**Kick-off: six-axis robot arm for the hire fleet**

Our customer rents out welding and machine-tending cells by the month. Hirers teach the arm badly, run it into things and send it back dirty. He wants a floor-mounted six-axis industrial robot arm that his own fitters can put right on site. We plan 300 a year.

**Work**
- Payload 6 kg with the tool, centre of mass up to 100 mm ahead of the tool face and 50 mm off its axis. A 10 kg wire feeder rides on the elbow.
- Reach 1.41 m from the base axis to the wrist centre.
- Base: at least 300° of travel at 120°/s. Wrist pitch: 300°/s.
- Repeatability ±0.1 mm.
- Arm mass at most 180 kg, so that the customer's small crane can place it.

**Fits**
- Plinth: four M16 anchors on a 290 mm square.
- Tools: ISO 9409-1-40-4-M6.
- Existing 220 V servo cabinet. Its two cables end in size 10B hoods and arrive low at the rear.

**Conditions**
- 0 to 40 °C, grinding dust and splashes; moving parts and wiring must stay clean.
- A power cut must not let the arm drop or lose its position.
- ISO 10218-1 applies.
- Running any axis into its end of travel at full speed may cost only parts that a fitter renews on site.
- After a motor change, zero must be found without measuring instruments.

**Money and shop**
- Factory cost at most 7,000 dollars without cabinet; tooling at most 40,000 dollars for the whole arm.
- We are a machine shop that buys its raw parts in. Our mill has 600 mm of travel, and assembly is by a few fitters with hand tools.

---

## What a hired arm has to hold up

I number the axes J1 (base) to J6 (tool). The reach is split as 120 mm from J1 to J2, a 630 mm lower arm, and a forearm of 650 mm with a 110 mm offset: 120 + 630 + √(650² + 110²) = 1,409 mm.

The worst steady load is on J2 with the arm stretched level. With estimated link masses (kg × m from J2): 27×0.3 + 13×0.7 + 10×0.8 (feeder) + 9×1.1 + 3×1.3 + 6×1.5 (payload) = 48 kg m, or 471 N m. With the forearm tipped until its weight lies farthest out, it is about 480 N m. For J1 the same masses make about 57 kg m² of inertia. At 140°/s that stores ½ × 57 × 2.44² = 170 J, which sets the base stop.

## Where the motors sit

| Choice | Taken | Rejected, and why |
|---|---|---|
| Lower arm | One arm on one side, motor on the other | A fork must straddle J2's reducer and motor, 284 mm between its cheeks |
| Elbow drive | Motor and reducer at the elbow | A push rod from the turret takes 6.9 kg off the elbow and saves 43 N m at J2, but adds a lever and more joints to wear |
| Reducers J1 to J3 | Cycloidal | A cheaper planetary with 3 arc-minutes of play moves the tool 1.3 mm at 1.5 m; the brief allows ±0.1 |
| J6 motor | Rear of the forearm, by belt and mitre gears | On the tool axis, the 97 mm motor is longer than the 96 mm from wrist centre to tool face, and its wires would cross J5 |
| Large pieces | Sand castings | Nine metal dies would not fit 40,000 dollars; weldments need long hand work 300 times a year |

## Six drives against their loads

Rated torque is motor torque × ratio × 0.8.

| Axis | Motor, ratio | Steady need, N m | Rated / peak, N m | Speed |
|---|---|---|---|---|
| J1 | 750 W, 164 | inertia only | 314 / 780 | 140°/s |
| J2 | 1.5 kW, 164 | 480 | 627 / 1,500 | 105°/s |
| J3 | 750 W, 149 | 149 | 284 / 610 | 170°/s |
| J4 | 150 W, 80 | 13 | 31 / 73 | 440°/s |
| J5 | 100 W, 87 | 13 | 22 / 56 | 375°/s |
| J6 | 100 W, 50 | 3 | 12.8 / 32 | 520°/s |

For J3 the same masses lie about 14 kg m ahead of its axis and 6 kg m above it: 9.81 × √(14² + 6²) = 149 N m. J1's peak torque brings the stretched arm to full speed in 57 × 2.44 / 780 = 0.18 s. J4's motor turns at 5,900 rpm at full speed, which suits short moves only.

J4 to J6 use strain-wave units, which are light and have very little play. J4's is hollow, so the wrist's wires pass through it. The mitre gears sit ahead of J6's reducer, so their play is divided by 50 at the tool.

J4's own bearing takes 187 N m, but J3's peak torque may put about 315 N m on the neck. A 75 × 95 mm ball bearing in the nose, 46 mm ahead, takes about half: 3.4 kN × 46 mm = 156 N m. That leaves 159 for the reducer. The share is an estimate and has to be tested.

## An arm that hangs to one side

The lower arm's middle lies about 115 mm beside the forearm's plane, so the 41 kg beyond it twist it with 41 × 9.81 × 0.115 = 46 N m. It is therefore a closed box at the waist, about 100 mm square with 9 mm walls.

Eighteen M8 screws join it to J2's output. At 29 kN each and a friction of 0.12 they hold 0.12 × 29 kN × 0.84 m = 2,900 N m, against 1,500. At J3 fourteen M6 hold 0.12 × 16 kN × 0.482 m = 925 N m against 610. That is the tighter joint, so its screws are tightened by torque wrench and locked. They stand in two groups off the axis; the seat is relieved by 0.4 mm opposite them, so that the face that bears is centred under the screws.

The seats are 630 mm apart and our mill travels 600. So a longer mill, to be found outside our shop, faces two datum pads and roughs the seats, and both seats are then ground in one fixture resting on the pads.

## When someone runs it into the end

- **J1:** a dog on the turret meets a 20 mm soft steel pin. Peak torque puts 780 / 0.152 = 5.1 kN on it, 41 mm above its socket: 268 MPa, below S355's yield of about 345. A runaway bends the pin, and it is renewed.
- **J2 and J3:** four polyurethane buffers, each on two screws. The three separate stop blocks stand against milled walls, which take the blow; J3's upper buffer sits on a cast lug.
- **J4:** a screw head on the neck meets a keyed block. The screw is renewed.
- **J5:** at 122° either way the wrist meets one of two polyurethane buffers, each on two screws. They lie above and below a tongue cast in the fork, against milled shoulders. The blow is ½ × 0.3 × 6.5² = 6 J. Stopped in 6 mm against the motor's peak torque, it puts 6 / 0.006 + 56 / 0.042 = 2,300 N on average on the buffer's edge. By estimate about 140 mm² of it bears, at 17 MPa, and the tongue itself lies 7 mm behind.
- **J6:** no stop, as no wire crosses it.

## Materials and how each piece is made

| Pieces | Material | Process, and what it asks |
|---|---|---|
| Pedestal | Cast iron | Sand cast, milled; it stands still, so no motor has to move its weight |
| Turret, lower arm | Ductile iron | Sand cast; the arm's cast dogs take blows |
| Elbow, rear cover, neck, forearm, side covers, wrist housing | Aluminium A356 | Sand cast; light, since J2 lifts them |
| Pulleys, bearing seat, wrist cap | Aluminium 6061-T6 | Turned |
| Input gears | 16MnCr5 | Turned, hobbed, case-hardened, bore ground |
| Cable tube, tool flange, trunnion, pinion shaft | Steel C45 | Turned; the tube's seal track and the shaft's seats are ground |
| Stop blocks; J1 dog; J1 pin | C45; 42CrMo4; S355 | Milled; milled; turned |
| Plates, brackets | S235, aluminium 5052 | Laser-cut, some bent once |
| J2, J3 and J5 buffers; J1 cap and boot | TPU; NBR | Milled from plate; moulded |
| Gaskets | NBR | Laser-cut |
| Roll tube, tube liner | Acetal | Turned |

The castings have 1.5° of draft on most walls and generally 3 mm of stock on milled faces. Motors, reducers, belts, mitre gears, bearings and seals are bought.

## Wires through turning joints

The 14 mm trunk rises through a 39 mm tube in J1's hollow reducer. It crosses J2 and J3 in loops on the far side and runs inside the lower arm between them. Through J1 and J4 the wires are loose, so each twists by itself. J4 has 330 mm free: 170° / 0.33 m = 515° a metre, and the stiffest wire bears 660. Both wrist motors sit in the forearm, so no wire crosses J5.

The sleeved loop at J2 twists by about 310° a metre at the ends of travel, more than I would like. This stays open: before release the sleeved trunk must pass a twist test at that figure, or the loop's 490 mm must grow. It is the first thing to inspect.

## Building it and mending it

1. The pedestal goes on a turn-over stand. The turret, with J1's reducer, is lowered over the cable tube and screwed from inside the open foot. The rubber boot is then glued on over the tube.
2. J1's motor, J2's reducer, the lower arm and J2's motor follow, then the elbow with J3's reducer, and last J3's motor.
3. J4's reducer, neck, forearm and wrist are fitted, then the harnesses.
4. The belt motors go in last, before the covers are closed. Slotted plates tension the belts, and each driven pulley has one open end for its belt.

Each motor comes off from outside or from behind a cover. J2's and J3's brakes leave with their motors, so the fitters' instructions have everything that the joint carries slung from the crane first. For zero, 8 mm pins set J2 and J3, a 4 mm pin sets J4, and notches set the rest. The price of screwing J1 from below is that changing its reducer takes the arm off its plinth. Whether the customer counts that as mending on site has to be asked; if not, the screws must be made reachable from above.

## Against the brief

- **Payload and feeder:** met by the drives, as every steady load is below rated torque. The structure and the nose bearing's share are to be tested.
- **Reach:** met, 1,409 mm, which rounds to 1.41 m.
- **Base travel:** met, 340° against 300°. **Base speed and wrist pitch:** 140°/s and 375°/s in short moves. The 120 and 300 asked for already take about 3,300 and 4,350 rpm from motors rated at 3,000, so the maker's torque curves must show that they hold there.
- **Repeatability:** to be tested. At 1.5 m, 0.1 mm is 0.23 arc-minutes, against which the reducers' lost motion has to be checked.
- **Mass:** 160 kg by estimate; to be weighed.
- **Plinth, tool face, supply and plugs:** met in size and voltage; 290 mm square, 40 mm circle, 220 V, two 10B housings at the rear. Whether the cabinet's contacts and drivers suit our inserts, motors and encoders isn't shown; we need its wiring plan.
- **Temperature, dust and splashes:** to be tested. Covers have gaskets and outside wires are sleeved. Bare, the J1 tube would be open at the top, so a rubber boot on the turret closes it. The boot's foot, 70 mm across, covers the 54 mm hole round the tube, and a cable tie closes its neck on the wires' conduit. It turns with the turret and leaves the wires free to twist.
- **Power cut:** every motor has a spring-applied brake, and two cells keep the encoders' turn counts. J2's brake must hold 480 / 164 = 2.9 N m; to be tested.
- **ISO 10218-1:** not shown. It needs a risk assessment, proof of the cabinet's stop functions, and a way to move the axes without drive power, which isn't in the model yet.
- **End-of-travel crash:** J1 to J5 have renewable parts, still to be tested. The lower arm's cast dogs and J3's upper lug can't be renewed on site, so their stress in a full-speed blow has to be worked out first. A hard blow may shift J4's zero by about 0.15°. J4's block is always screwed down against the same flank of its slot, in our shop and on site, so that a fitter can push it back there. J5's tongue is part of the forearm and could not be renewed on site, so it carries buffers. They cost 10° of wrist travel each way and leave 120°.
- **Zero after a motor change:** met with pins at J2 to J4 and by eye at J1, J5 and J6, which is coarser. Each 0.1 mm misread at J1's notches, 124 mm out, moves the wrist centre 1.1 mm at full reach; if taught points can't bear that, J1 needs a pin too.
- **Volume:** 300 a year suits sand castings and short machine runs.
- **Assembly:** hand tools do for screws and pins; pressed bearings and seals also need a press, and J1 the turn-over stand, so both must be provided.
- **Factory cost and tooling:** not costed; both need suppliers' quotes before any pattern is ordered. Sand patterns, catalogue drives, shared motor sizes and laser-cut plates serve them.

design.py (build123d, millimetres) builds the pieces and their assembly, and ends with product, the parts list, where each made piece names the folder of its shop programs. Its other words: bodies: what moves as one, the first standing still; joins: how the copies of a body hold; joints: a tree, each at 0 in the pose drawn; couples: gears, screws, belts and cables; order: each copy with the way it comes from, and how far; show: about six seconds of the product at work; stands: false if it is held, hung or bolted down; mounted: what a wall, door or bench holds; carries: the load of its use; yearly: how many are made in a year; spec: the ratings, loads, sizes and flows of such a product; drives: what moves each axis; tools: tool points with their payload; harnesses: wires and cables with their ends, holds and runs, cut to length. Part 1 of 4:

FILE: design.py
"""Six-axis industrial robot arm: 6 kg payload, 1.41 m reach."""
import math
from bisect import bisect
from functools import cache
from itertools import accumulate
from typing import NamedTuple

from build123d import *

# ---------------------------------------------------------------- axes
SHOULDER_X, SHOULDER_Z = 120, 450
ARM_LENGTH, ELBOW_OFFSET, FOREARM_LENGTH, FLANGE_X = 630, 110, 650, 96
J1_POSE, J2_POSE, J3_POSE, J5_POSE = 60, -29, 1, 33
RANGE = {"J1": (-170, 170), "J2": (-60, 140), "J3": (-80, 90), "J4": (-170, 170), "J5": (-120, 120), "J6": (-360, 360)}

# ---------------------------------------------------------------- shop sizes
DRAFT, STOCK, LEAD_IN, PLAY, TIGHT = 1.5, 3, 0.5, 0.04, 0.02  # PLAY comes off the diameter of every pilot, TIGHT off a large bearing seat
PITCH = {3: 0.5, 4: 0.7, 5: 0.8, 6: 1, 8: 1.25, 10: 1.5, 16: 2, 25: 1.5}
CLEARANCE = {3: 3.4, 4: 4.5, 5: 5.5, 6: 6.6, 8: 9, 10: 11, 16: 18}
HEAD = {3: 5.5, 4: 7, 5: 8.5, 6: 10, 8: 13, 10: 16, 16: 24}
WASHER = {4: (4.3, 9, 0.8)}  # ISO 7089
PLUG_COLLAR = 3  # screw plugs seat on a spot face, with a seal under this collar
SQUEEZED, RECESS_WIDTH = 0.8, 1.2  # room for a seal, and the width of a recess round a pilot, in thicknesses of the rubber
CORD, THIN_CORD, GASKET_SHEET, GROOVE_WIDTH = 2, 1.5, 1, 2.8
GROOVE_DEPTH, GASKET = SQUEEZED * CORD, SQUEEZED * GASKET_SHEET
RING_CONE, RING_CONE_ANGLE = 2.4, 20  # leads a radial O-ring into its bore, ISO 3601-2
EDGE_BREAK = 0.3  # on the open edges of the castings' milled faces, which are drawn sharp

# ---------------------------------------------------------------- pedestal
FOOT, FOOT_HEIGHT, FOOT_TAIL, ANCHOR_PITCH = 350, 26, 15, 290
COLUMN_FOOT_R, COLUMN_TOP_R, PEDESTAL_TOP, PEDESTAL_WALL = 124, 101, 269, 18
CEILING_Z, J1_SEAT_Z, TUBE_SEAT_Z = 215, 239, 231
BOX_X, BOX_WIDTH, BOX_TOP = -174, 120, 228  # connector box at the rear
BUTTRESS_ANGLE, BUTTRESS_R, BUTTRESS_WIDTH, BUTTRESS_TOP, COLUMN_STEP_Z = -75, 134, 120, 203, 221
RIB_ANGLE, RIB_FOOT_R, RIB_TOP_R, RIB_TOP, RIB_WIDTH, RIB_HOLE_R = 60, 178, 132, 160, 34, 124
STOP_PIN_R, STOP_PIN_Z, STOP_PIN_D, STOP_PIN_SUNK, STOP_PIN_FREE = 152, 226, 20, 34, 54
DRAIN_ANGLE, DRAIN_Z, DRAIN_R, DRAIN_MOUTH_R = 140, 229, 40, 101.5  # grease outlet of J1
PANEL, PANEL_Z, PANEL_WINDOW = (102, 168, 5), 112, (84, 146)
POWER_Z, SIGNAL_Z, SOCKET_CUTOUT, SOCKET_SCREWS = 62, 108, (66, 35), (83, 32)  # heavy-duty housings size 10B
SHELF_Z, SHELF_WIDTH, SHELF_END, SHELF_SHEET, TIE_X, TIE_Y, TIE_HOLE = 150, 72, BOX_X + 114, 3, BOX_X + 108, 28, 4
TRUNK_BRACKET, TRUNK_SHEET, TRUNK_LEG_Y, TRUNK_BRACKET_Y = (30, 7, 158), 3, 11, 37
TRUNK_WAIST, TRUNK_TIE_Z = (12, 8), 147  # the tie lies in two notches, with a shoulder above and below it
BOARD, BOARD_X, BOARD_LIFT = (40, 56, 1.6), BOX_X + 80, 5
CELL_D, CELL_LENGTH, CELL_X, CELL_Y = 14.5, 50, BOX_X + 31, 26  # ER14505

# ---------------------------------------------------------------- turret
RING_R, RING_BOTTOM, RING_TOP, DECK_Z = 122, 271, 322, 336
HOUSING_R, HOUSING_NEAR, MOTOR_FACE_Y = 99, -45, 50
WEB_Y, WEB_THICKNESS, WEB_REAR, WEB_KNEE = -35.5, 16, -87, 380
WEB_WINDOW, WEB_WINDOW_X = (85, 50), -2
WEB_PAD, WEB_PAD_HEIGHT = [(-18, 434, 3), (2, 434), (2, 468), (-17, 449)], 5  # behind the web, under the run-out of the back stop's seat
RATING_PLATE, RATING_X, RATING_Y, RATING_Z = (54, 34, 1), -8, -40.5, 407
J1_MOTOR_Z, J1_MOTOR_ANGLE, J1_MOTOR_TWIST = 348, 81, 12
J1_MODULE, J1_PINION_TEETH, J1_WHEEL_TEETH, J1_STAGE = 1.5, 21, 106, 32.54
J1_GEAR_Z, J1_GEAR_WIDTH = 309, 10
J1_OD, J1_BODY, J1_CARRIER, J1_FLANGE_Z, J1_FLANGE = 222, 182, 160, 299, 18  # hollow cycloidal reducer, size 50
TUBE_D, TUBE_BORE, TUBE_FLANGE, TUBE_NOSE, LINER_BORE = 45, 39, 68, 4, 30
LINER_FLANGE, LINER_FLOAT, CABLE_WAY = (44, 1.5), 0.5, 40  # the liner's flange is captive between the tube and a shoulder in the pedestal
LINER_SHOULDER_Z = TUBE_SEAT_Z - TUBE_NOSE - LINER_FLANGE[1] - LINER_FLOAT
J1_BEARING_Z, J1_END_FLOAT = (285.5, 319.5), 0.2  # the centre gear runs in the carrier below and in the turret above
J2_MOTOR_WALL = 22  # keeps the motor's screw holes out of the grease
J1_DOG_R, J1_DOG_Z, J1_DOG, J1_DOG_DROP, J1_DOG_KEY = 121, 282, (66, 34, 14), 7, 4
J1_NOSE, J1_NOSE_DROP, J1_BUFFER, J1_DOG_RELIEF = (18, 18, 35), 15, (28, 22, 23), 6.5
J1_KEY_PLAY, J1_KEY_SLOT = 0.2, J1_DOG_KEY + 0.4  # the dog seats on its foot alone, and its key meets a flank before the screws do
# Each stop block of J2 and J3 is sunk against a milled wall, which takes the blow; its screws only hold it down. The buffers are polyurethane of
# 95 Shore A, screwed on, and are renewed after a crash. The drives' peak torque puts 13 to 27 MPa on those of J2 and J3, an overrun at full speed 7 to 9 J a cm3.
J2_STOP_ANGLE, J2_STOP_R, J2_STOP_Y, J2_STOP, J2_STOP_WALL = 160, 109, -30, (38, 30, 32), (18, 24, 13)
BACK_STOP_AT, BACK_STOP = (12.5, J2_STOP_Y, 458), (34, 27, 32)
BUFFERS = {"J2 buffer": (28, 30, 12), "back buffer": (27, 30, 12), "lower buffer": (40, 14, 12), "J3 buffer": (15, 28, 14),
           "J5 buffer": (32, 28, 10)}
BUFFER_FLOOR = 3  # under the screws' heads, which stay sunk when a buffer is squeezed to half
ZERO_MARK_ANGLE, ZERO_MARK_Z, ZERO_MARK = -67, (280, 260), (18, 18, 4)  # on turret and pedestal; their notches meet at J1's zero
ZERO_PIN, J2_ZERO_R, J3_ZERO_R = 8, 130, 94  # at the zeros of J2 and J3 a setting pin passes through a lug into a dog of the lower arm
J2_LUG_Y, J2_LUG, J3_ZERO_X = -28, 16, -14  # the dogs pass in front of the lugs
J4_ZERO_PIN, J4_ZERO_X, ZERO_NOTCH = 4, 235, 1.6  # a pin through the J4 stop into the neck; J5 has paired notches
J6_MARK, J6_MARK_X, J6_MARK_R, J6_MARK_NOTCH = (18, 7, 2), 86.5, 29.5, 6  # on the tool flange; its notch meets one in the wrist cap at J6's zero
SIGHT_ANGLE, SIGHT_Z = 222, 286  # plugged hole in the turret's skirt, through which the J1 flange is checked for leaks

# ---------------------------------------------------------------- lower arm
OUTPUT_Y, HUB_INNER_Y, HUB_OUTER_Y, ARM_PARTING_Y = -62, -59, -87, -79
SHOULDER_HUB_R, ELBOW_HUB_R, ARM_WALL, ARM_INNER_Y, ARM_PAD_Y = 82, 65, 9, -64, -63
ARM_ROWS = [(-30, 74, -168), (0, 80, -168), (40, 77, -168), (95, 66, -168), (185, 57, -167), (290, 51, -166),
            (380, 50, -165), (470, 53, -164), (555, 59, -163), (630, 63, -163)]  # x, half width, y of the outer face
SHOULDER_SCOOP, ELBOW_SCOOP = (-26, 100), (626, 478)  # x where each scoop leaves its hub, and where it runs out
ARM_PADS = [(126, -170), (455, -166)]  # x and y of the pads for a tool's hose clamps
ARM_GLANDS = [(195, 6), (385, 6)]
J2_DOG, J2_DOG_Y = [(105.5, -2.5, 4), (105.5, -11.5, 4), (140, -30.5, 4), (140, 9, 4)], -32  # its flanks lie flat on both buffers
J3_DOG, J3_DOG_ANGLE, J3_DOG_Y = (42, 24), -8, -48  # for J3's lower stop
UPPER_DOG, UPPER_DOG_TIP, UPPER_DOG_R, UPPER_DOG_ANGLE, UPPER_DOG_Y = (26, 28), 13, 82, 28, -34  # for J3's upper stop; it tapers behind
J3_RELIEF, J3_RELIEF_DEPTH = 22, 0.4  # how far the J3 seat bears on the side that has no screws

# ---------------------------------------------------------------- elbow
ELBOW_NEAR, ELBOW_FAR, ELBOW_REAR, ELBOW_WALL = -52, 47, 21, 7
ELBOW_OUTLINE = [(0, 0, 68), (58, -37, 30), (140, -1, 13), (181, 16, -22), (175, 72, 15), (158, 194, 30), (38, 198, 14), (10, 82, -14)]
ELBOW_ROOM = [(88, -22, 10), (134, 6, 10), (136, 44, 10), (154, 153, -8), (170, 172, 10), (158, 194, 23), (45, 194, 10), (45, 78, 10), (30, 22, -46)]
NOSE_R, NOSE_END, NOSE_RIB, NOSE_RIB_X, NOSE_RIB_Z = 55, 228, (30, 26), 205, 161
# The J4 reducer lies deep in the nose, and a ball bearing in the mouth, 46 ahead of the reducer's own, carries the neck. Of the 315 N m that J3's
# peak torque brings about, it takes half (3.4 kN; it is rated 13.9), and leaves the reducer under its 187 N m.
J4_SEAT_X, NOSE_SEAT, NOSE_BEARING_X = 159, 11, 217.5
SIDE_PLATE, SIDE_PLATE_X, SIDE_PLATE_Z, ELBOW_PAD_Y = (88, 72, 2), 73, 174, -53
REAR_COVER, REAR_COVER_Z, REAR_OPENING = (86, 98, 36), 160, (72, 78)
J3_STOP_X, J3_STOP_Z = 94, 5
J3_STOP, J3_STOP_Y = (42, 18, 16), -46
UPPER_STOP, UPPER_STOP_ANGLE = [(25, 55, 3), (52, 26, 3), (62, 46, 4), (45, 65, 5), (24, 81, 2)], 61  # cast lug that ends J3's upward travel
UPPER_BUFFER_AT = (24, 75, 48)
BELT_PORT_Z = 134  # for the gauge that measures the J4 belt's tension
J4_STOP, J4_STOP_X, J4_STOP_Y, J4_MARK, J4_MARK_X = (54, 24, 12), 214, -57, (24, 24, 10), 173
J4_KEY, J4_KEY_X, J4_KEY_R = (36, 12, 3), -8.5, 3  # under the J4 stop, in a close slot: it takes the blow and keeps J4's zero
J4_KEY_SLOT = (J4_KEY[0] + 1, J4_KEY[1] + 0.15, J4_KEY[2] + 0.4)  # the stop seats on its foot alone, and its key meets a flank before the screws do
LOAD_LUGS, LOAD_LUG_Z = (66, 122), 232
PURGE_PORT = (48, 184)  # plugged port for purge air
ELBOW_FEET = [(J3_ZERO_X, -J3_ZERO_R), PURGE_PORT]  # datum pads level with the nose, on which the J3 seats are bored
J4_MOTOR_X, J4_CENTRES, J4_LUGS, J4_LUG_Y = 116, 61.5, (8, 39), 23  # the motor plate lies on two cast lugs, faced square to J4
ROLL_TUBE_D, ROLL_TUBE_BORE, ROLL_TUBE_LENGTH, ROLL_TUBE_FLANGE = 19, 16, 62, 30

# ---------------------------------------------------------------- neck, forearm and wrist
COLLAR_R, COLLAR_LENGTH, NECK_R, NECK_BORE, NECK_LENGTH, NECK_FLANGE = 56, 34, 36, 57, 118, (106, 116, 13)
COLLAR_BOSS, COLLAR_HOLES_Z, COLLAR_HOLE_ANGLE = (16, 3), 23, 206  # tapped for a tool's hose guide
BODY_REAR = NOSE_END + 1 + NECK_LENGTH - FOREARM_LENGTH
BODY_R, BODY_SIDE, BODY_WALL, FORK_X, FORK_SIDE = 60, 54, 8, -104, 41
COVER_REAR, COVER_RIM, COVER_DOME_R, COVER_DEPTH, COVER_WALL, COVER_SCREW_R = -297, 5, 47, 31, 4, 54
BELLY_PLATE, BELLY_X = (128, 88, 3), -211
J5_CENTRES, J6_CENTRES, MOTOR_PLATE, MOTOR_WINDOW = 202.5, 142.5, (50, 68, 4), (48, 45)
PLATE_SCREWS, PLATE_TRAVEL = (28, 56), 3  # the slots let each belt's motor move so far either way
J5_STOP, J5_STOP_X = (56, 30, 22), -86  # cast tongue in the fork, which carries a buffer above and one below
J5_BUFFERS, J5_BUFFER_X, J5_BUFFER_Z = ("J5 buffer", "J5 lower buffer"), -72, 5  # the wrist meets them at 122 degrees either way
WRIST_R, WRIST_SIDE, WRIST_NOSE_R, J6_SEAT_X, CAP_R = 43, 38, 39.5, 52, 29
TRUNNION_Y, TRUNNION_PILOT, TRUNNION_FLANGE, J5_SPIGOT = 30, 42, 60, (20, 5)
CABLE_BRACKET, CABLE_SHEET, CABLE_LEG_Y, CABLE_TIES = (40, 8, 52), 4, 9.5, (-14, 0)
PINION_BEARING_Y, FORK_BEARING_Y, FORK_FLOAT, PINION_FLOAT = (27, 43), 46, 1, 0.1
TOOL_DISC, TOOL_SPIGOT, TOOL_RECESS, TOOL_PCD, TOOL_HUB = 62, 49.98, 25, 40, 42  # ISO 9409-1-40-4-M6; the spigot lies in the middle of 50 h8

# ---------------------------------------------------------------- gears, belts, bearings and seals
SUN_TEETH, SUN_SHIFT, RING_PINS, BACKLASH = 13, 0.3, 40, 0.06  # both stages of the J2 and J3 reducers
GEAR_GAP, GEAR_SLEEVE, GEAR_LENGTH, SUN_WIDTH = 5, 33, 58, 10
MITRE_MODULE, MITRE_TEETH, MITRE_FACE, MITRE_BACK, MITRE_SCREW_Z, MITRE_SHIM = 2, 16, 6, 26.5, 22.5, (8.1, 13, 0.5)
BELT_PITCH, BELT_WIDTH, BELT_BACK, PITCH_LINE = 5, 9, 1.7, 0.57  # HTD 5M
BELT_GROOVE = (2.16, 1.56, 7, 0.48)  # depth, root radius, lean of the flanks and tip radius of the 5M groove, JB/T 7512.2
MOTOR_TEETH, J4_TEETH, J5_TEETH = 23, 37, 25
PULLEY_GAP, PULLEY_HUB, PULLEY_RIM, PULLEY_FACE, PULLEY_SPIGOT = 6, 6.5, 1.5, 10, 24
SMALL_SHAFT, SET_SCREW = 8, 5
HUB_KEY, HUB_KEY_LENGTH, KEYSEAT, HUB_KEYWAY, PULLEY_KEY_Z, MITRE_KEY_Z = 3, 10, 1.8, 1.4, 6, 21  # the key of 40 mm servo motors, in every wrist hub
BEARINGS = {"6815": (75, 95, 10), "6811": (55, 72, 9), "6807": (35, 47, 7), "6900": (10, 22, 6)}
SEALS = {"J1": (TUBE_D, 58, 5), "pinion": (12, 22, 5), "tool": (42, 52, 4)}
CLIPS = {"trunk": 14, "loop": 11, "cell": CELL_D, "branch": 9.3}  # bores of the nylon clips, screwed shut on what they hold
FACE_RINGS = {"J1": 90, "J2": 45, "J3": 30, "J5": 40}  # bores of the O-rings on the reducers' faces
CLIP_TAB, GLAND_BORE, GLAND_HEIGHT = 2.5, 10.8, 22


class Motor(NamedTuple):
    side: float
    stator: float
    brake: float
    encoder: float
    pilot: float
    pcd: float
    screw: int
    flange: float
    shaft: float
    shaft_length: float
    key: int
    end_screw: int
    plug_way: tuple


class Cycloidal(NamedTuple):
    od: float
    body: float
    output: float
    pcd: float
    bore: float
    module: float
    teeth: int


class StrainWave(NamedTuple):
    back: float
    back_length: float
    od: float
    flange: float
    pcd: float
    body: float
    body_end: float
    output: float
    output_end: float
    shaft: float
    shaft_length: float
    seat: float
    bore: float
    ratio: int


MOTOR_1500 = Motor(110, 124, 24, 24, 95, 130, 8, 10, 19, 35, 6, 5, (0, -1, 0))
MOTOR_750 = Motor(80, 96, 30, 24, 70, 90, 5, 8, 16, 35, 5, 4, (1, 0, 0))
MOTOR_150 = Motor(40, 72, 26, 20, 30, 46, 4, 6, SMALL_SHAFT, 25, 0, 0, (0, 1, 0))
MOTOR_100 = Motor(40, 53, 24, 20, 30, 46, 4, 6, SMALL_SHAFT, 25, 0, 0, (0, 1, 0))
J2_UNIT, J3_UNIT = Cycloidal(180, 152, 134, 166, 34, 1, 53), Cycloidal(133, 113, 94, 123, 22, 0.8, 48)
CASE_START, FLANGE_START, FLANGE_END, CASE_END, SPUR_Z, SPUR_WIDTH, CRANK_D = 6, 20, 40, 48, 49, 7, 12  # from the output face
J4_UNIT = StrainWave(70, 8, 90, 10, 82, 74, 23, 58, 29, 30, 30, 19, 21, 50)  # size 20, hollow
J5_UNIT = StrainWave(40, 0.5, 79, 5, 71, 62, 28, 48, 31, SMALL_SHAFT, 20, 19, 0, 80)  # size 17
J6_UNIT = StrainWave(54, 12, 79, 6, 71, 58, 22, 48, 23, SMALL_SHAFT, 39, 14, 0, 50)  # size 17, 16 N m rated and 34 peak

# ---------------------------------------------------------------- frames of the links and units
X, Y, Z = Vector(1, 0, 0), Vector(0, 1, 0), Vector(0, 0, 1)
FLIP = Rot(180, 0, 0)


def frame(origin, z_dir, x_dir=None):
    return Location(Plane(origin, x_dir or (Y if abs(z_dir.X) > 0.9 else X), z_dir))


def polar(r, angle):
    return r * math.cos(math.radians(angle)), r * math.sin(math.radians(angle))


def circle_of(count, pcd, start=0):
    return [polar(pcd / 2, start + 360 * k / count) for k in range(count)]


def corners(width, height):
    return [(sx * width / 2, sy * height / 2) for sx, sy in ((1, 1), (-1, 1), (-1, -1), (1, -1))]


def pair(pitch):
    return [(-pitch / 2, 0), (pitch / 2, 0)]


def up(z):
    return Pos(0, 0, z)


ONE = [(0, 0)]
BASE, TURRET = Rot(0, 0, -J1_POSE), Location()
SHOULDER = Pos(SHOULDER_X, 0, SHOULDER_Z)
ARM = SHOULDER * Rot(0, J2_POSE - 90, 0)
ELBOW = ARM * Pos(ARM_LENGTH, 0, 0) * Rot(0, 90 - J3_POSE, 0)
FOREARM = ELBOW * Pos(FOREARM_LENGTH, 0, ELBOW_OFFSET)
WRIST = FOREARM * Rot(0, -J5_POSE, 0)
NECK = ELBOW * frame((NOSE_END + 1, 0, ELBOW_OFFSET), X)

J1_MOTOR_XY = polar(J1_MODULE * (J1_PINION_TEETH + J1_WHEEL_TEETH) / 2, J1_MOTOR_ANGLE)
UNIT = {"J1": up(J1_SEAT_Z), "J2": SHOULDER * frame((0, OUTPUT_Y, 0), Y, -Z), "J3": ELBOW * frame((0, OUTPUT_Y, 0), Y),
        "J4": ELBOW * frame((J4_SEAT_X, 0, ELBOW_OFFSET), X), "J5": FOREARM * frame((0, -BODY_SIDE - J5_UNIT.flange, 0), Y),
        "J6": WRIST * frame((J6_SEAT_X, 0, 0), X)}
J1_PAD = Pos(*J1_MOTOR_XY) * Rot(0, 0, J1_MOTOR_TWIST)
MOTOR = {"J1": J1_PAD * frame((0, 0, J1_MOTOR_Z), -Z, Y), "J2": SHOULDER * frame((0, MOTOR_FACE_Y, 0), -Y, -Z),
         "J3": ELBOW * frame((0, MOTOR_FACE_Y, 0), -Y), "J4": ELBOW * frame((J4_MOTOR_X, 0, ELBOW_OFFSET + J4_CENTRES), X, -Y),
         "J5": FOREARM * frame((-J5_CENTRES, -BODY_SIDE, 0), -Y, Z), "J6": FOREARM * frame((-J6_CENTRES, BODY_SIDE, 0), Y, -Z)}
MOTOR_OF = {"J1": MOTOR_750, "J2": MOTOR_1500, "J3": MOTOR_750, "J4": MOTOR_150, "J5": MOTOR_100, "J6": MOTOR_100}
ROTOR = MOTOR | {"J1": frame((*J1_MOTOR_XY, J1_MOTOR_Z), -Z, -Vector(*J1_MOTOR_XY))}
PINION_AXIS, TOOL_AXIS = WRIST * frame((0, 0, 0), Y), WRIST * frame((0, 0, 0), X)
MITRE = {"pinion": PINION_AXIS, "J6": TOOL_AXIS * Rot(0, 0, 180 / MITRE_TEETH)}
BELT_Z = PULLEY_HUB + PULLEY_RIM + PULLEY_FACE / 2
BELTED = ("J5", "J6", "J4")  # in the order of their motor plates and small pulleys
SMALL_PULLEYS = [ROTOR[j] * up(PULLEY_GAP) for j in BELTED]
OPEN_PULLEY = PINION_AXIS * up(BODY_SIDE + PULLEY_GAP)
J4_PULLEY = UNIT["J4"] * up(J4_MOTOR_X + PULLEY_GAP + 2 * BELT_Z - J4_SEAT_X) * FLIP
J5_PULLEY = UNIT["J5"] * up(J5_UNIT.flange - PULLEY_GAP) * FLIP
HUBS = {**{f"{kind} pulley-{k}": (at, SMALL_SHAFT, PULLEY_KEY_Z, 3, PULLEY_HUB / 2)  # place, bore, z of the key, size and z of the set screw on it
           for kind, places in (("Small", SMALL_PULLEYS), ("Open", [OPEN_PULLEY]), ("J5", [J5_PULLEY])) for k, at in enumerate(places, 1)},
        "J4 pulley-1": (J4_PULLEY, J4_UNIT.shaft, PULLEY_KEY_Z, 3, PULLEY_HUB / 2),
        **{f"Mitre gear-{k}": (at, SMALL_SHAFT, MITRE_KEY_Z, 4, MITRE_SCREW_Z) for k, at in enumerate(MITRE.values(), 1)}}
SIDE_ON = frame((0, 0, 0), -Y)
UPPER_STOP_AT = SIDE_ON * Rot(0, 0, UPPER_STOP_ANGLE)
SIDES = [FOREARM * frame((0, s * BODY_SIDE, 0), Y * s) for s in (-1, 1)]
PLATES = [SIDES[0] * Pos(-J5_CENTRES, 0), SIDES[1] * Pos(-J6_CENTRES, 0), MOTOR["J4"] * Rot(0, 0, 90)]
AT = {
    "panel": BASE * frame((BOX_X, 0, PANEL_Z), -X, -Y),
    "board": BASE * Pos(BOARD_X, 0, SHELF_Z + BOARD_LIFT),
    "trunk bracket": BASE * frame((0, TRUNK_BRACKET_Y, CEILING_Z + 2), -Z),
    "J1 stop": BASE * Pos(-STOP_PIN_R, 0, STOP_PIN_Z),
    "J1 dog": frame((J1_DOG_R, 0, J1_DOG_Z), X),
    "zero mark": Rot(0, 0, ZERO_MARK_ANGLE) * frame((RING_R - 2, 0, ZERO_MARK_Z[0]), X),
    "base mark": BASE * Rot(0, 0, ZERO_MARK_ANGLE) * frame((RING_R - 2, 0, ZERO_MARK_Z[1]), X, -Y),
    "J6 mark": WRIST * frame((J6_MARK_X, -J6_MARK_R, 0), -Y, Z),
    "rating plate": frame((RATING_X, RATING_Y, RATING_Z), -Y),
    "J2 stop": SHOULDER * Rot(0, J2_STOP_ANGLE - 180, 0) * frame((0, J2_STOP_Y, -J2_STOP_R), -Y),
    "back stop": frame(BACK_STOP_AT, -Y, Z),
    "J3 buffer": ELBOW * UPPER_STOP_AT * frame(UPPER_BUFFER_AT, -X),
    "belt port": ELBOW * frame((J4_MOTOR_X + PULLEY_GAP + BELT_Z, MOTOR_FACE_Y, BELT_PORT_Z), Y),
    "J3 stop": ELBOW * frame((J3_STOP_X, J3_STOP_Y, J3_STOP_Z), -Y),
    "J4 stop": ELBOW * frame((J4_STOP_X, J4_STOP_Y, ELBOW_OFFSET), -Y),
    "J4 mark": ELBOW * frame((J4_MARK_X, J4_STOP_Y, ELBOW_OFFSET), -Y),
    "side plate": ELBOW * frame((SIDE_PLATE_X, ELBOW_PAD_Y, SIDE_PLATE_Z), -Y),
    "rear cover": ELBOW * frame((ELBOW_REAR, 0, REAR_COVER_Z), -X, -Y),
    "belly": FOREARM * frame((BELLY_X, 0, -BODY_R - 1), -Z),
    "J5 buffer": FOREARM * frame((J5_BUFFER_X, 0, J5_BUFFER_Z), Z),
    "J5 lower buffer": FOREARM * frame((J5_BUFFER_X, 0, -J5_BUFFER_Z), -Z),
    "elbow bracket": ELBOW * frame((93, ELBOW_NEAR + ELBOW_WALL, ELBOW_OFFSET + 2), Y),
    "forearm bracket": FOREARM * frame((-262, BODY_SIDE - BODY_WALL, 4), -Y, -X),
}
AT |= {buffer: AT[stop] * frame(out * length / 2 + Z * (height - BUFFERS[buffer][1] / 2), out) for buffer, stop, out, length, height in (
    ("J2 buffer", "J2 stop", X, *J2_STOP[::2]), ("back buffer", "back stop", X, *BACK_STOP[::2]), ("lower buffer", "J3 stop", -Y, *J3_STOP[1:]))}
POWER_SOCKET, SIGNAL_SOCKET = (AT["panel"] * Pos(0, z - PANEL_Z, GASKET + PANEL[2]) for z in (POWER_Z, SIGNAL_Z))
GLANDS = [ARM * frame((x, ARM_PAD_Y, z), Y) for x, z in ARM_GLANDS] + [ELBOW * frame((62, MOTOR_FACE_Y, 108), Y)]
CLIP_AT = {"trunk": frame((9.5, 16, SHOULDER_Z + 5), -X, -Y), "branch": frame((-66, 72, DECK_Z), Z), "J2 loop": frame((46, 24, 532), Z, -X),
           "J3 loop": ELBOW * frame((-50, MOTOR_FACE_Y, -4), Y, -X)}
TWIN_CLIP = CLIP_AT["trunk"] * up(CLIP_TAB) * Rot(0, 0, 180)  # holds the motors' branch, under the trunk clip's screw
CELL_CLIPS = [BASE * frame((CELL_X, s * (CELL_Y - CLIPS["cell"] / 2 - 8), SHELF_Z), Z, Y * s) for s in (-1, 1)]


# ---------------------------------------------------------------- sketches and bodies
def polygon(points, at=Plane.XY):
    return at * Face(Wire.make_polygon([Vector(*p) for p in points]))


def chamfered(profile):
    """The corners (r, z) of a turned section; a third number is a chamfer at that corner."""
    points = []
    for k, (r, z, *size) in enumerate(profile):
        for other in (profile[k - 1], profile[(k + 1) % len(profile)]) if size else ():
            share = size[0] / math.dist((r, z), other[:2])
            points.append((r + (other[0] - r) * share, z + (other[1] - z) * share))
        points += [] if size else [(r, z)]
    return points


def half_section(profile):
    return polygon(chamfered(profile), Plane.XZ)


def rounded(points, at=Plane.XY):
    """A polygon; a third number is the radius of that corner."""
    face = polygon([p[:2] for p in points])
    for x, y, r in (p for p in points if len(p) > 2):
        face = face.fillet_2d(r, [face.vertices().sort_by_distance((x, y, 0))[0]])
    return at * face


def barrel(profile, at=Location()):
    """A cast body of revolution; a third number is the radius of that corner."""
    return at * Solid.revolve(rounded(profile, Plane.XZ), 360, Axis.Z)


def outline(circles, inset=0.0):
    """The face inside a band led anticlockwise round circles (x, y, r); a negative r is a hollow."""
    circles = [(Vector(x, y), r - inset) for x, y, r in circles]
    normals = [math.degrees(math.atan2((b - a).Y, (b - a).X) - math.acos((ra - rb) / (b - a).length))
               for (a, ra), (b, rb) in zip(circles, circles[1:] + circles[:1])]
    edges = []
    for k, ((a, ra), (b, rb)) in enumerate(zip(circles, circles[1:] + circles[:1])):
        turn = (normals[k] - normals[k - 1]) % math.copysign(360, ra)
        edges.append(Edge.make_three_point_arc(*(a + Vector(*polar(ra, normals[k - 1] + turn * t)) for t in (0, 0.5, 1))))
        edges.append(Edge.make_line(a + Vector(*polar(ra, normals[k])), b + Vector(*polar(rb, normals[k]))))
    return Face(Wire(edges))


def oblong(width, height, r, x=0, y=0):
    return [(x + u, y + v, r) for u, v in corners(width - 2 * r, height - 2 * r)]


def slab(circles, height, at=Location(), edge=0, draft=DRAFT, top=None):
    """An outline drawn up (or down) with draft, its far edge rounded."""
    end = outline(top) if top else outline(circles, abs(height) * math.tan(math.radians(draft)))
    solid = Solid.make_loft([outline(circles).outer_wire(), up(height) * end.outer_wire()], ruled=True)
    return at * (solid.fillet(edge, solid.edges().group_by(Axis.Z)[-1 if height > 0 else 0]) if edge else solid)


def boss(d, height, at, edge=1.5):
    return barrel([(0, 0), (d / 2 + height * math.tan(math.radians(2 * DRAFT)), 0), (d / 2, height, edge), (0, height)], at)


def parted(circles, above, below, at=Location(), edge=0):
    """A body with draft both ways from the parting of its mould."""
    return slab(circles, above, at, edge).fuse(slab(circles, -below, at, edge))


def arm_section(x, half, outer, inner):
    """A full, rounded section of the lower arm, widest at the parting."""
    edges = []
    for high, power, slope in ((outer - ARM_PARTING_Y, 5.5, 0.12), (inner - ARM_PARTING_Y, 7, 0.07)):
        lean = slope * abs(high)
        turns = [k * math.pi / 400 for k in range(401)]
        rise = [math.sin(t) ** (2 / power) if 0 < k < 400 else 0 for k, t in enumerate(turns)]
        fine = [Vector(x, ARM_PARTING_Y + high * r, (half - lean * r) * math.copysign(abs(math.cos(t)) ** (2 / power), math.cos(t)))
                for t, r in zip(turns, rise)]
        run = [0, *accumulate((b - a).length for a, b in zip(fine, fine[1:]))]
        spots = [(bisect(run, s := run[-1] * k / 16) - 1, s) for k in range(1, 16)]
        points = [fine[0], *(fine[i] + (fine[i + 1] - fine[i]) * ((s - run[i]) / (run[i + 1] - run[i])) for i, s in spots), fine[-1]]
        ways = [Vector(0, way * high, -lean).normalized() * (run[-1] / 16) for way in (1, -1)]
        edges.append(Edge.make_spline(points, ways, parameters=list(range(17)), scale=False))
    return Wire(edges)


def tooth_angle(module, teeth, r, shift=0.0, backlash=BACKLASH):
    """Half the angle of a 20 degree involute tooth at radius r, in degrees."""
    pressure, pitch_r = math.radians(20), module * teeth / 2
    at_r = math.acos(min(1, pitch_r * math.cos(pressure) / r))
    thickness = module * (math.pi / 2 + 2 * shift * math.tan(pressure)) - backlash
    return math.degrees(thickness / (2 * pitch_r) + math.tan(pressure) - pressure - math.tan(at_r) + at_r)


def gear_sketch(module, teeth, shift=0.0):
    root, tip = module * (teeth / 2 - 1.25 + shift), module * (teeth / 2 + 1 + shift)
    start = max(root, module * teeth / 2 * math.cos(math.radians(20)))
    edges = []
    for k in range(teeth):
        flank = lambda r, side, n=k: Vector(*polar(r, 360 * n / teeth + side * tooth_angle(module, teeth, r, shift)))
        for side in (-1, 1):
            edges.append(Edge.make_three_point_arc(*(flank(r, side) for r in (start, (start + tip) / 2, tip))))
            edges += [Edge.make_line(flank(root, side), flank(start, side))] if start > root else []
        edges += [Edge.make_line(flank(tip, -1), flank(tip, 1)), Edge.make_line(flank(root, 1), flank(root, -1, k + 1))]
    return Face(Wire(edges))


def rod(d, z0, z1, at=Location()):
    return at * up(min(z0, z1)) * Solid.make_cylinder(d / 2, abs(z1 - z0))


def block(width, depth, z0, z1, at=Location()):
    return at * Pos(-width / 2, -depth / 2, z0) * Solid.make_box(width, depth, z1 - z0)


# ---------------------------------------------------------------- machined features; z of "at" points out of the metal
class Facing(NamedTuple):
    name: str
    at: Location
    width: float
    height: float
    stock: float = STOCK

    def solids(self):
        return [block(self.width, self.height, 0, self.stock + 1, self.at)]


class Pocket(NamedTuple):
    name: str
    at: Location  # the middle of its floor
    width: float
    height: float
    r: float
    stock: float = STOCK

    def solids(self):
        return [self.at * Solid.extrude(outline(oblong(self.width, self.height, self.r)), Z * (self.stock + 1))]


class Bore(NamedTuple):
    name: str
    at: Location  # the middle of its mouth
    d: float
    depth: float
    cored: float = 0
    seat: bool = False  # H7, with a lead-in
    cone: bool = False  # the lead-in is the one for an O-ring

    def solids(self):
        r, (length, angle) = self.d / 2, (RING_CONE, RING_CONE_ANGLE) if self.cone else (LEAD_IN, 45)
        mouth = [(r, -length), (r + length * math.tan(math.radians(angle)), 0)] if self.seat else [(r, 0)]
        return [self.at * Solid.revolve(half_section([(0, -self.depth), (r, -self.depth), *mouth, (0, 0)]), 360, Axis.Z)]


class Groove(NamedTuple):
    name: str
    at: Location  # the middle of the face that it lies in
    d: float  # inside

    def solids(self):
        return [self.at * FLIP * Solid.revolve(half_section(face_groove(self.d)), 360, Axis.Z)]


def face_groove(d):
    return [(d / 2, 0), (d / 2, GROOVE_DEPTH), (d / 2 + GROOVE_WIDTH, GROOVE_DEPTH), (d / 2 + GROOVE_WIDTH, 0)]


def sealed_seat(name, at, d, depth, cored, cord=CORD):
    """The seat of a pilot, with a recess at its mouth in which the flange squeezes an O-ring."""
    return [Bore(f"{name} O-ring", at, d + 2 * RECESS_WIDTH * cord, SQUEEZED * cord, cored),
            Bore(f"{name} seat", at * up(-SQUEEZED * cord), d, depth - SQUEEZED * cord, cored, True)]


class Spigot(NamedTuple):
    name: str
    at: Location  # the middle of the face that it stands on
    d: float
    height: float
    cleared: float

    def solids(self):
        r, top = self.d / 2, self.height + STOCK + 1
        return [self.at * Solid.revolve(half_section([(r, 0), (self.cleared / 2, 0), (self.cleared / 2, top), (0, top), (0, self.height),
                (r, self.height, LEAD_IN)]), 360, Axis.Z)]


class Journal(NamedTuple):
    name: str
    at: Location  # the middle of its shoulder
    d: float
    height: float
    cleared: float
    seat: bool = False  # k6

    def solids(self):
        return (rod(self.cleared, 0, self.height, self.at) - rod(self.d, 0, self.height, self.at)).solids()


class Relief(NamedTuple):
    name: str
    at: Location  # the middle of a round seat, whose floor is lowered beyond x = chord
    d: float
    chord: float
    depth: float
    r: float = 5.5

    def corner(self):
        """The centre of the rounding between chord and rim."""
        return self.chord + self.r, math.sqrt((self.d / 2 - self.r) ** 2 - (self.chord + self.r) ** 2)

    def solids(self):
        with BuildSketch() as segment:
            Circle(self.d / 2)
            split(bisect_by=Plane.YZ.offset(self.chord))
            fillet(segment.vertices().group_by(Axis.X)[0], self.r)
        return [self.at * Solid.extrude(segment.face(), -Z * self.depth)]


class Holes(NamedTuple):
    name: str
    at: Location
    points: list
    d: float
    depth: float
    kind: str = "drill"  # or "tap", "ream", "counterbore"
    above: float = 0  # metal that may stand over the mouth

    def drilled(self):
        """Diameter and depth of the drilled hole."""
        return {"tap": (round(self.d - PITCH.get(self.d, 0), 1), self.depth + 3 * PITCH.get(self.d, 0)),
                "ream": (self.d - 0.2, self.depth + 1)}.get(self.kind, (self.d, self.depth))

    def solids(self):
        d, depth = self.drilled()
        point = 0 if self.kind == "counterbore" else d / 2 * math.tan(math.radians(20))
        step = [(d / 2, -self.depth), (d / 2, -depth)] if depth > self.depth else []
        hole = Solid.revolve(half_section([(0, self.above), (self.d / 2, self.above), (self.d / 2, -self.depth), *step, (0, -depth - point)]), 360, Axis.Z)
        return [self.at * Pos(x, y) * hole for x, y in self.points]


def machine(features):
    """Takes the features out of the part that is being built."""
    add([solid for feature in features for solid in feature.solids()], mode=Mode.SUBTRACT)


class Fixing(NamedTuple):
    """A screwed joint: "at" lies on the tapped piece, and the heads bear "grip" above it. Screws are class 12.9, with threadlocker."""
    name: str
    at: Location
    points: list
    d: int
    length: int
    grip: float
    head: str = "Screw"  # or "Painted screw", "Button screw", "Set screw", "Plug"

    def piece(self):
        return f"{self.head} M{self.d}x{self.length}"

    def tapped(self, link, through=0, above=0):
        return Holes(self.name, link.inverse() * self.at, self.points, self.d, (through or self.length - self.grip) + 2 * PITCH[self.d], "tap", above)

    def tapped_from_behind(self, link, wall):
        return Holes(self.name, link.inverse() * self.at * up(-wall) * FLIP, [(x, -y) for x, y in self.points], self.d, wall + 2 * PITCH[self.d] + 0.5, "tap")

    def clear(self, link, wall=None):
        return Holes(self.name, link.inverse() * self.at * up(self.grip), self.points, CLEARANCE[self.d], (wall or self.grip) + 1)

    def clear_from_behind(self, link):
        return Holes(self.name, link.inverse() * self.at * FLIP, [(x, -y) for x, y in self.points], CLEARANCE[self.d], self.grip + 1)

    def sunk(self, link, depth, d=None):
        return Holes(self.name, link.inverse() * self.at * up(self.grip + depth), self.points, d or HEAD[self.d] + 1, depth, "counterbore")

    def threads(self, link, through=0):
        holes = self.tapped(link, through)
        return [{"male": False, "d": self.d, "pitch": PITCH[self.d], "from": spot(holes.at, x, y),
                 "to": spot(holes.at, x, y, -(through or holes.depth))} for x, y in self.points]


def spot(at, x=0.0, y=0.0, z=0.0):
    return [round(v, 4) for v in (at * Pos(x, y, z)).position]


def way(at, x=0.0, y=0.0, z=1.0):
    return [round(v, 7) for v in (at * Pos(x, y, z)).position - at.position]


def motor_fixing(joint, length):
    m = MOTOR_OF[joint]
    return Fixing(f"{joint} motor", MOTOR[joint] * FLIP, circle_of(4, m.pcd, 45), m.screw, length, m.flange)


SHOULDER_SCREWS = [polar(r, 17 + 60 * k + a) for k in range(6) for r, a in ((52, -9.5), (36, 0), (52, 9.5))]
ELBOW_GROUPS = (8, -125)
ELBOW_SCREWS = [polar(r, group + a) for group in ELBOW_GROUPS for r, a in ((40, -28.5), (40, -9.5), (40, 9.5), (40, 28.5), (27, 28), (27, 0), (27, -28))]
COVER_SCREWS = ([(-18 - 82 * k, COVER_SCREW_R) for k in range(4)] + [(COVER_REAR + 6, s * 27) for s in (1, -1)]
                + [(-18 - 82 * k, -COVER_SCREW_R) for k in (3, 2, 1, 0)] + [(COVER_SCREW_R, 0)])
J1_PINION_LENGTH = J1_MOTOR_Z - GEAR_GAP - J1_GEAR_Z + 1
SLOTTED = [f"{joint} plate" for joint in BELTED]  # these screws set the belts' tension, and carry washers

FIX = {f.name: f for f in [
    Fixing("anchors", BASE, corners(ANCHOR_PITCH, ANCHOR_PITCH), 16, 80, FOOT_HEIGHT - 2),
    Fixing("cable tube", BASE * up(TUBE_SEAT_Z), circle_of(4, TUBE_FLANGE - 10, 45), 4, 10, 3),
    Fixing("J1 carrier", BASE * UNIT["J1"] * FLIP, circle_of(9, 124), 10, 35, 22),
    Fixing("earth", BASE * frame((0, -37, CEILING_Z - 4), -Z), ONE, 5, 10, 0.8),
    Fixing("trunk bracket", AT["trunk bracket"], pair(18), 4, 8, TRUNK_SHEET),
    Fixing("J1 case", up(J1_FLANGE_Z) * FLIP, circle_of(8, 208, 22.5 - J1_MOTOR_ANGLE), 8, 30, J1_FLANGE),
    motor_fixing("J1", 16),
    Fixing("J1 pinion", ROTOR["J1"] * up(MOTOR_750.shaft_length), ONE, 4, 12, GEAR_GAP + J1_PINION_LENGTH - MOTOR_750.shaft_length, "Button screw"),
    Fixing("J1 grease", up(DECK_Z - 1.5), [polar(70, 140), polar(70, 192)], 8, 8, 0, "Plug"),
    Fixing("J1 outlet", BASE * Rot(0, 0, DRAIN_ANGLE) * frame((DRAIN_MOUTH_R, 0, DRAIN_Z), X), ONE, 8, 8, 0, "Plug"),
    Fixing("J1 stop", AT["J1 stop"] * frame((PLAY / 2 - STOP_PIN_D / 2 - 12, 0, -STOP_PIN_SUNK / 2 - 3), -X), ONE, 6, 12, 0, "Set screw"),
    Fixing("J1 dog", AT["J1 dog"], pair(46), 10, 16, 6, "Painted screw"),
    *(Fixing(name, AT[name], ONE, 5, 10, ZERO_MARK[2], "Button screw") for name in ("zero mark", "base mark")),
    Fixing("J6 mark", AT["J6 mark"], ONE, 3, 6, J6_MARK[2], "Button screw"),
    Fixing("sight hole", Rot(0, 0, SIGHT_ANGLE) * frame((RING_R - 1.5, 0, SIGHT_Z), X), ONE, 8, 8, 0, "Plug"),
    Fixing("rating plate", AT["rating plate"], pair(RATING_PLATE[0] - 8), 3, 6, RATING_PLATE[2], "Button screw"),
    Fixing("J2 case", UNIT["J2"] * up(FLANGE_END) * FLIP, circle_of(16, J2_UNIT.pcd), 6, 30, FLANGE_END - FLANGE_START, "Painted screw"),
    Fixing("J2 output", ARM * frame((0, OUTPUT_Y, 0), -Y), SHOULDER_SCREWS, 8, 30, 18, "Painted screw"),
    motor_fixing("J2", 20),
    Fixing("J2 gear", ROTOR["J2"] * up(MOTOR_1500.shaft_length), ONE, 5, 35, GEAR_GAP + GEAR_LENGTH - MOTOR_1500.shaft_length),
    Fixing("J2 grease", MOTOR["J2"] * FLIP, [(-62.5, 0)], 8, 8, 0, "Plug"),
    *(Fixing(f"{joint} outlet", ARM * frame((x, HUB_OUTER_Y + PLUG_COLLAR, 0), -Y), ONE, 6, 6, 0, "Plug") for joint, x in (("J2", 0), ("J3", ARM_LENGTH))),
    Fixing("J2 stop", AT["J2 stop"], pair(18), 8, 30, 20),
    Fixing("back stop", AT["back stop"], pair(16), 8, 30, 20, "Painted screw"),
    *(Fixing(name, AT[name], points, 3, 8, BUFFER_FLOOR, "Button screw")
      for name, points in zip(BUFFERS, (pair(16), pair(16), pair(9), circle_of(2, 14, 90)))),
    *(Fixing(name, AT[name], [(-2, 7), (-10, -7)], 3, 8, BUFFER_FLOOR, "Button screw") for name in J5_BUFFERS),  # the upper holes pass beside the lower
    Fixing("J3 case", UNIT["J3"] * up(FLANGE_END) * FLIP, circle_of(16, J3_UNIT.pcd), 5, 30, FLANGE_END - FLANGE_START, "Painted screw"),
    Fixing("J3 output", ARM * frame((ARM_LENGTH, OUTPUT_Y, 0), -Y), ELBOW_SCREWS, 6, 30, 20, "Painted screw"),
    motor_fixing("J3", 16),
    Fixing("J3 gear", ROTOR["J3"] * up(MOTOR_750.shaft_length), ONE, 4, 35, GEAR_GAP + GEAR_LENGTH - MOTOR_750.shaft_length),
    Fixing("J3 grease", MOTOR["J3"] * FLIP, circle_of(2, 96, 90), 6, 6, 0, "Plug"),
    Fixing("purge port", ELBOW * frame((PURGE_PORT[0], NOSE_R, PURGE_PORT[1]), Y), ONE, 6, 6, 0, "Plug"),
    Fixing("J3 stop", AT["J3 stop"], pair(21), 6, 20, 9),
    Fixing("J4 case", UNIT["J4"], circle_of(12, J4_UNIT.pcd, 15), 3, 16, J4_UNIT.flange),
    Fixing("J4 output", UNIT["J4"] * up(J4_UNIT.output_end), circle_of(8, 45, 22.5), 4, 20, 13),
    motor_fixing("J4", 10),
    Fixing("J4 stop", AT["J4 stop"], [(-17, 0), (-2, 0)], 5, 16, 4.5),
    Fixing("nose rib", ELBOW * Pos(NOSE_RIB_X + 3, 0, NOSE_RIB_Z + NOSE_RIB[1] / 2 - 1), pair(10), 4, 10, 0, "Painted screw"),  # blank off a hose clamp's holes
    Fixing("J4 mark", AT["J4 mark"], ONE, 5, 12, 4),
    Fixing("J4 dog", NECK * frame((COLLAR_R - 0.5, 0, 7), X), ONE, 5, 10, 0),
    Fixing("side plate", AT["side plate"], corners(SIDE_PLATE[0] - 10, SIDE_PLATE[1] - 10), 3, 8, GASKET + SIDE_PLATE[2], "Button screw"),
    Fixing("rear cover", AT["rear cover"], corners(70, 82), 4, 16, GASKET + 8, "Painted screw"),
    Fixing("elbow bracket", AT["elbow bracket"] * FLIP, pair(24), 4, 12, ELBOW_WALL + 1, "Painted screw"),
    Fixing("forearm bracket", AT["forearm bracket"] * FLIP, pair(24), 4, 12, BODY_WALL),
    Fixing("forearm", NECK * up(NECK_LENGTH) * FLIP, corners(82, 94), 6, 25, NECK_FLANGE[2] - 1, "Painted screw"),
    Fixing("belly", AT["belly"], corners(116, 76) + [(0, -38), (0, 38)], 4, 10, GASKET + BELLY_PLATE[2], "Painted screw"),
    Fixing("near cover", SIDES[0], COVER_SCREWS, 4, 12, GASKET + COVER_RIM - 1, "Painted screw"),
    Fixing("far cover", SIDES[1], COVER_SCREWS, 4, 12, GASKET + COVER_RIM - 1, "Painted screw"),
    motor_fixing("J5", 10),
    motor_fixing("J6", 10),
    *(Fixing(name, at, corners(*PLATE_SCREWS), 4, 12, MOTOR_PLATE[2] + WASHER[4][2])
      for name, at in zip(SLOTTED, (*PLATES[:2], PLATES[2] * up(MOTOR_PLATE[2]) * FLIP))),
    Fixing("J5 case", SIDES[0], circle_of(8, J5_UNIT.pcd, 22.5), 4, 12, J5_UNIT.flange),
    Fixing("bearing seat", SIDES[1], circle_of(4, J5_UNIT.pcd, 45), 4, 12, 4),
    Fixing("J5 output", PINION_AXIS * up(J5_UNIT.output_end - J5_UNIT.flange - BODY_SIDE), circle_of(8, 31, 22.5), 4, 12, 6),
    Fixing("trunnion", PINION_AXIS * up(TRUNNION_Y), circle_of(6, 52, 30), 3, 12, 6),
    Fixing("wrist grease", WRIST * frame((1 - WRIST_R, 0, 0), -X), pair(18), 6, 6, 0, "Plug"),
    Fixing("J6 case", UNIT["J6"], circle_of(8, J6_UNIT.pcd, 22.5), 3, 20, 14, "Painted screw"),
    Fixing("tool flange", UNIT["J6"] * up(J6_UNIT.output_end), circle_of(8, 34.5, 22.5), 3, 25, 17.5),
    Fixing("panel", AT["panel"], corners(88, 152), 5, 12, GASKET + PANEL[2], "Painted screw"),
    *(Fixing(f"{name} socket", at, corners(*SOCKET_SCREWS), 4, 10, 5.5) for name, at in (("power", POWER_SOCKET), ("signal", SIGNAL_SOCKET))),
    Fixing("plate earth", AT["panel"] * Pos(0, SHELF_Z - PANEL_Z - 14, GASKET) * FLIP, ONE, 4, 8, SHELF_SHEET + 0.8),
    Fixing("shelf", AT["panel"] * Pos(0, SHELF_Z - PANEL_Z - 14, GASKET), pair(44), 3, 8, PANEL[2], "Painted screw"),
    Fixing("board", AT["board"] * up(-BOARD_LIFT), corners(BOARD[0] - 8, BOARD[1] - 8), 3, 10, BOARD_LIFT + BOARD[2]),
    Fixing("cell clips", BASE * Pos(CELL_X, 0, SHELF_Z), circle_of(2, 2 * CELL_Y - CLIPS["cell"] - 16, 90), 3, 6, CLIP_TAB),
    *(Fixing(f"{name} clip", at, ONE, 5, *((12, 2 * CLIP_TAB) if name == "trunk" else (10, CLIP_TAB))) for name, at in CLIP_AT.items()),
    *(Fixing(hub, at * frame((bore / 2 - KEYSEAT + HUB_KEY + SET_SCREW, 0, z), X), ONE, d, SET_SCREW, 0, "Set screw")
      for hub, (at, bore, _, d, z) in HUBS.items()),
]}
DOWELS = {"J1 carrier": (6, 12, polar(62, 20)), "J2 output": (6, 12, polar(52, 47)), "J3 output": (6, 12, polar(36, 300)),
          "J4 output": (3, 8, polar(22.5, 0)),
          "forearm": (6, 12, polar(46, 90)), "J5 output": (3, 8, polar(15.5, 0)), "tool flange": (3, 8, polar(17, 90))}  # diameter, length, place
# On the cycloidal reducers, at J5 and at the tool flange the pilot centres, and a diamond pin only clocks. It is pressed into the made piece down to its
# shoulder, with its two lands facing round the axis, so that the reducer's hole may lie 0.08 (the small pin: 0.05) further in or out, on top of the
# pilot's play. Its tip ends 0.3 short of that hole's floor, so it can't walk out.
DIAMOND_PINNED = ("J1 carrier", "J2 output", "J3 output", "J5 output", "tool flange")
DIAMOND = {6: (7, 1, 4.4, 0.03), 3: (5, 0.5, 2.2, 0.02)}  # the head's length, land, waist and play (e8)
DIAMOND_FIT, DIAMOND_OVERSIZE = {6: "m6", 3: "n6"}, 0.01  # of the shank: a light press, which the pedestal's grey iron bears
DIAMOND_SHANK, DIAMOND_LEAD, DIAMOND_LEAD_ANGLE = {6: 4, 3: 2}, 1.5, 15
PIN_OF = {joint: f"Diamond pin {d}x{DIAMOND[d][0]}" if joint in DIAMOND_PINNED else f"Dowel {d}x{length}" for joint, (d, length, _) in DOWELS.items()}


def dowel_hole(joint, link, clamped=False):
    d, length, (x, y) = DOWELS[joint]
    if clamped and joint in DIAMOND_PINNED:
        d = DIAMOND_SHANK[d]
    return Holes(f"{joint} dowel", link.inverse() * FIX[joint].at * Pos(x, y) * Rot(180 * clamped, 0, 0), ONE, d, length / 2 + 0.2, "ream")


# ---------------------------------------------------------------- pedestal
FOOT_HALF = [*oblong(FOOT, FOOT, 30)[:2], (-FOOT / 2 - 20, BOX_WIDTH / 2 + 35, -20), (20 - FOOT / 2 - FOOT_TAIL, BOX_WIDTH / 2, 20)]  # a tail carries the box
FOOT_OUTLINE = FOOT_HALF + [(x, -y, r) for x, y, r in FOOT_HALF[::-1]]


@cache
def pedestal_skin():
    with BuildPart() as skin:
        add(barrel([(0, 10), (COLUMN_FOOT_R + 1, 10), (COLUMN_TOP_R + 6, COLUMN_STEP_Z - 3), (COLUMN_TOP_R + 3, COLUMN_STEP_Z),
                    (COLUMN_TOP_R, PEDESTAL_TOP + STOCK), (0, PEDESTAL_TOP + STOCK)], Rot(0, 0, 100)))
        add(slab(oblong(100, BUTTRESS_WIDTH, 10, BUTTRESS_R - 50), BUTTRESS_TOP - 10, Rot(0, 0, BUTTRESS_ANGLE) * up(10), edge=5, draft=1.1))
        fillet([e for e in skin.edges(Select.NEW) if e.center().Z > 11], 6)
        add(slab(oblong(100, RIB_WIDTH + 8, 10, RIB_FOOT_R - 46), RIB_TOP - 10, Rot(0, 0, RIB_ANGLE) * up(10), edge=4,
                 top=oblong(54, RIB_WIDTH, 10, RIB_TOP_R - 27)))
        fillet([e for e in skin.edges(Select.NEW) if e.center().Z > 11], 5)
        add(slab(oblong(140, BOX_WIDTH, 10, BOX_X + 64), BOX_TOP - 10, up(10), edge=3, draft=1.1))  # connector box, with the stop pin's socket
        fillet([e for e in skin.edges(Select.NEW) if e.center().Z > 11], 3)
        add(slab(FOOT_OUTLINE, FOOT_HEIGHT + STOCK, up(-STOCK), edge=4))
        fillet(skin.edges(Select.NEW), 3)
        add(slab(oblong(36, 24, 4, RING_R - 16), PEDESTAL_TOP - BUTTRESS_TOP + 4, Rot(0, 0, ZERO_MARK_ANGLE) * up(BUTTRESS_TOP - 5), edge=2))  # post of the mark
        fillet(skin.edges(Select.NEW), 2)
        add(barrel([(0, J1_SEAT_Z + STOCK), (76, J1_SEAT_Z + STOCK, 3), (77, J1_SEAT_Z + 8), (90, J1_SEAT_Z + 8, 3), (91, PEDESTAL_TOP + 5),
                    (0, PEDESTAL_TOP + 5)]), mode=Mode.SUBTRACT)
    return skin.part


@cache
def pedestal_room():
    with BuildPart() as room:
        add(barrel([(0, -STOCK), (COLUMN_FOOT_R - PEDESTAL_WALL + 2, -STOCK), (COLUMN_TOP_R - PEDESTAL_WALL + 5, CEILING_Z, 12), (TUBE_BORE / 2 - 1, CEILING_Z),
                    (TUBE_BORE / 2 - 2, PEDESTAL_TOP), (0, PEDESTAL_TOP)]))
        extrude(BASE.inverse() * AT["panel"] * up(12) * outline(oblong(*PANEL_WINDOW, 10)), -BOX_X - 53, dir=X)
        add(boss(16, 8, BASE.inverse() * FIX["earth"].at * up(-6)), mode=Mode.SUBTRACT)
    return room.part


PUSH_OFF_HOLES = Holes("pushing the reducer off", up(J1_SEAT_Z + STOCK), circle_of(3, 124, 60), 6.8, J1_SEAT_Z - CEILING_Z + STOCK + 1)
FOOT_DOWELS = Holes("dowels in the foundation", FLIP, circle_of(2, FOOT - 40, 90), 8, FOOT_HEIGHT + 1, "ream")
RIB_HOLE = Holes("hose clamp", up(RIB_TOP), [polar(RIB_HOLE_R, RIB_ANGLE)], 6, 10, "tap")
PEDESTAL_CUTS = [
    Facing("foot", Pos(-FOOT_TAIL / 2, 0) * FLIP, FOOT + FOOT_TAIL + 2, FOOT + 2),
    Facing("rim", up(PEDESTAL_TOP), 2 * COLUMN_TOP_R + 4, 2 * COLUMN_TOP_R + 4),
    Bore("room for the J1 case", up(PEDESTAL_TOP), J1_BODY + 5, PEDESTAL_TOP - J1_SEAT_Z - 5, 150),
    Bore("J1 carrier seat", up(J1_SEAT_Z + 5), J1_CARRIER, 5, 32, True), Groove("J1 face O-ring", up(J1_SEAT_Z), FACE_RINGS["J1"]),
    Holes("grease sump", up(J1_SEAT_Z), [polar(DRAIN_R, DRAIN_ANGLE)], 6, J1_SEAT_Z - DRAIN_Z),
    Holes("grease drain", BASE.inverse() * FIX["J1 outlet"].at, ONE, 6.8, DRAIN_MOUTH_R - DRAIN_R), FIX["J1 outlet"].sunk(BASE, 4), FIX["J1 outlet"].tapped(BASE),
    Bore("cable tube seat", up(J1_SEAT_Z), TUBE_FLANGE, J1_SEAT_Z - TUBE_SEAT_Z, 32, True),
    Bore("cable tube O-ring", up(TUBE_SEAT_Z), TUBE_D + 2 * RECESS_WIDTH * CORD, GROOVE_DEPTH, 32),
    Bore("room for the liner's flange", up(TUBE_SEAT_Z - GROOVE_DEPTH), TUBE_D + 0.4, TUBE_SEAT_Z - GROOVE_DEPTH - LINER_SHOULDER_Z, 32),
    Bore("cable way", up(LINER_SHOULDER_Z), CABLE_WAY, LINER_SHOULDER_Z - CEILING_Z + 1, 32),
    Pocket("trunk bracket seat", BASE.inverse() * AT["trunk bracket"] * Pos(0, 4), 38, 34, 10.5, 2), FIX["trunk bracket"].tapped(BASE),
    Pocket("panel face", BASE.inverse() * AT["panel"] * Pos(0, 9), BOX_WIDTH + 26, PANEL[1] + 22, 10.5, 8),
    Bore("stop pin face", BASE.inverse() * AT["J1 stop"] * up(3), STOP_PIN_D + 10, 3),
    Bore("stop pin socket", BASE.inverse() * AT["J1 stop"], STOP_PIN_D, STOP_PIN_SUNK, 0, True),
    Pocket("water drain", Pos(FOOT / 2 - 35, 0, 4) * FLIP, 96, 18, 8.5, 4),
    Holes("eyebolts for lifting", FLIP, corners(ANCHOR_PITCH, 190), 10, FOOT_HEIGHT + 3.5, "tap"),
    Holes("base mark seat", BASE.inverse() * AT["base mark"] * up(4), ONE, 26, 4, "counterbore"), FIX["base mark"].tapped(BASE, 8),
    FIX["anchors"].sunk(BASE, 3, 32), FIX["anchors"].clear_from_behind(BASE), FIX["cable tube"].tapped(BASE),
    FIX["J1 carrier"].sunk(BASE, 3, 20), FIX["J1 carrier"].clear_from_behind(BASE), FIX["panel"].tapped(BASE), FIX["J1 stop"].tapped(BASE, 13),
    dowel_hole("J1 carrier", BASE, True), FOOT_DOWELS, FIX["earth"]._replace(grip=0).sunk(BASE, 3, 20), FIX["earth"].tapped(BASE),
]


def make_pedestal():
    with BuildPart() as part:
        add(pedestal_skin())
        add(pedestal_room(), mode=Mode.SUBTRACT)
        machine([PUSH_OFF_HOLES, RIB_HOLE, *PEDESTAL_CUTS])
    return part.part
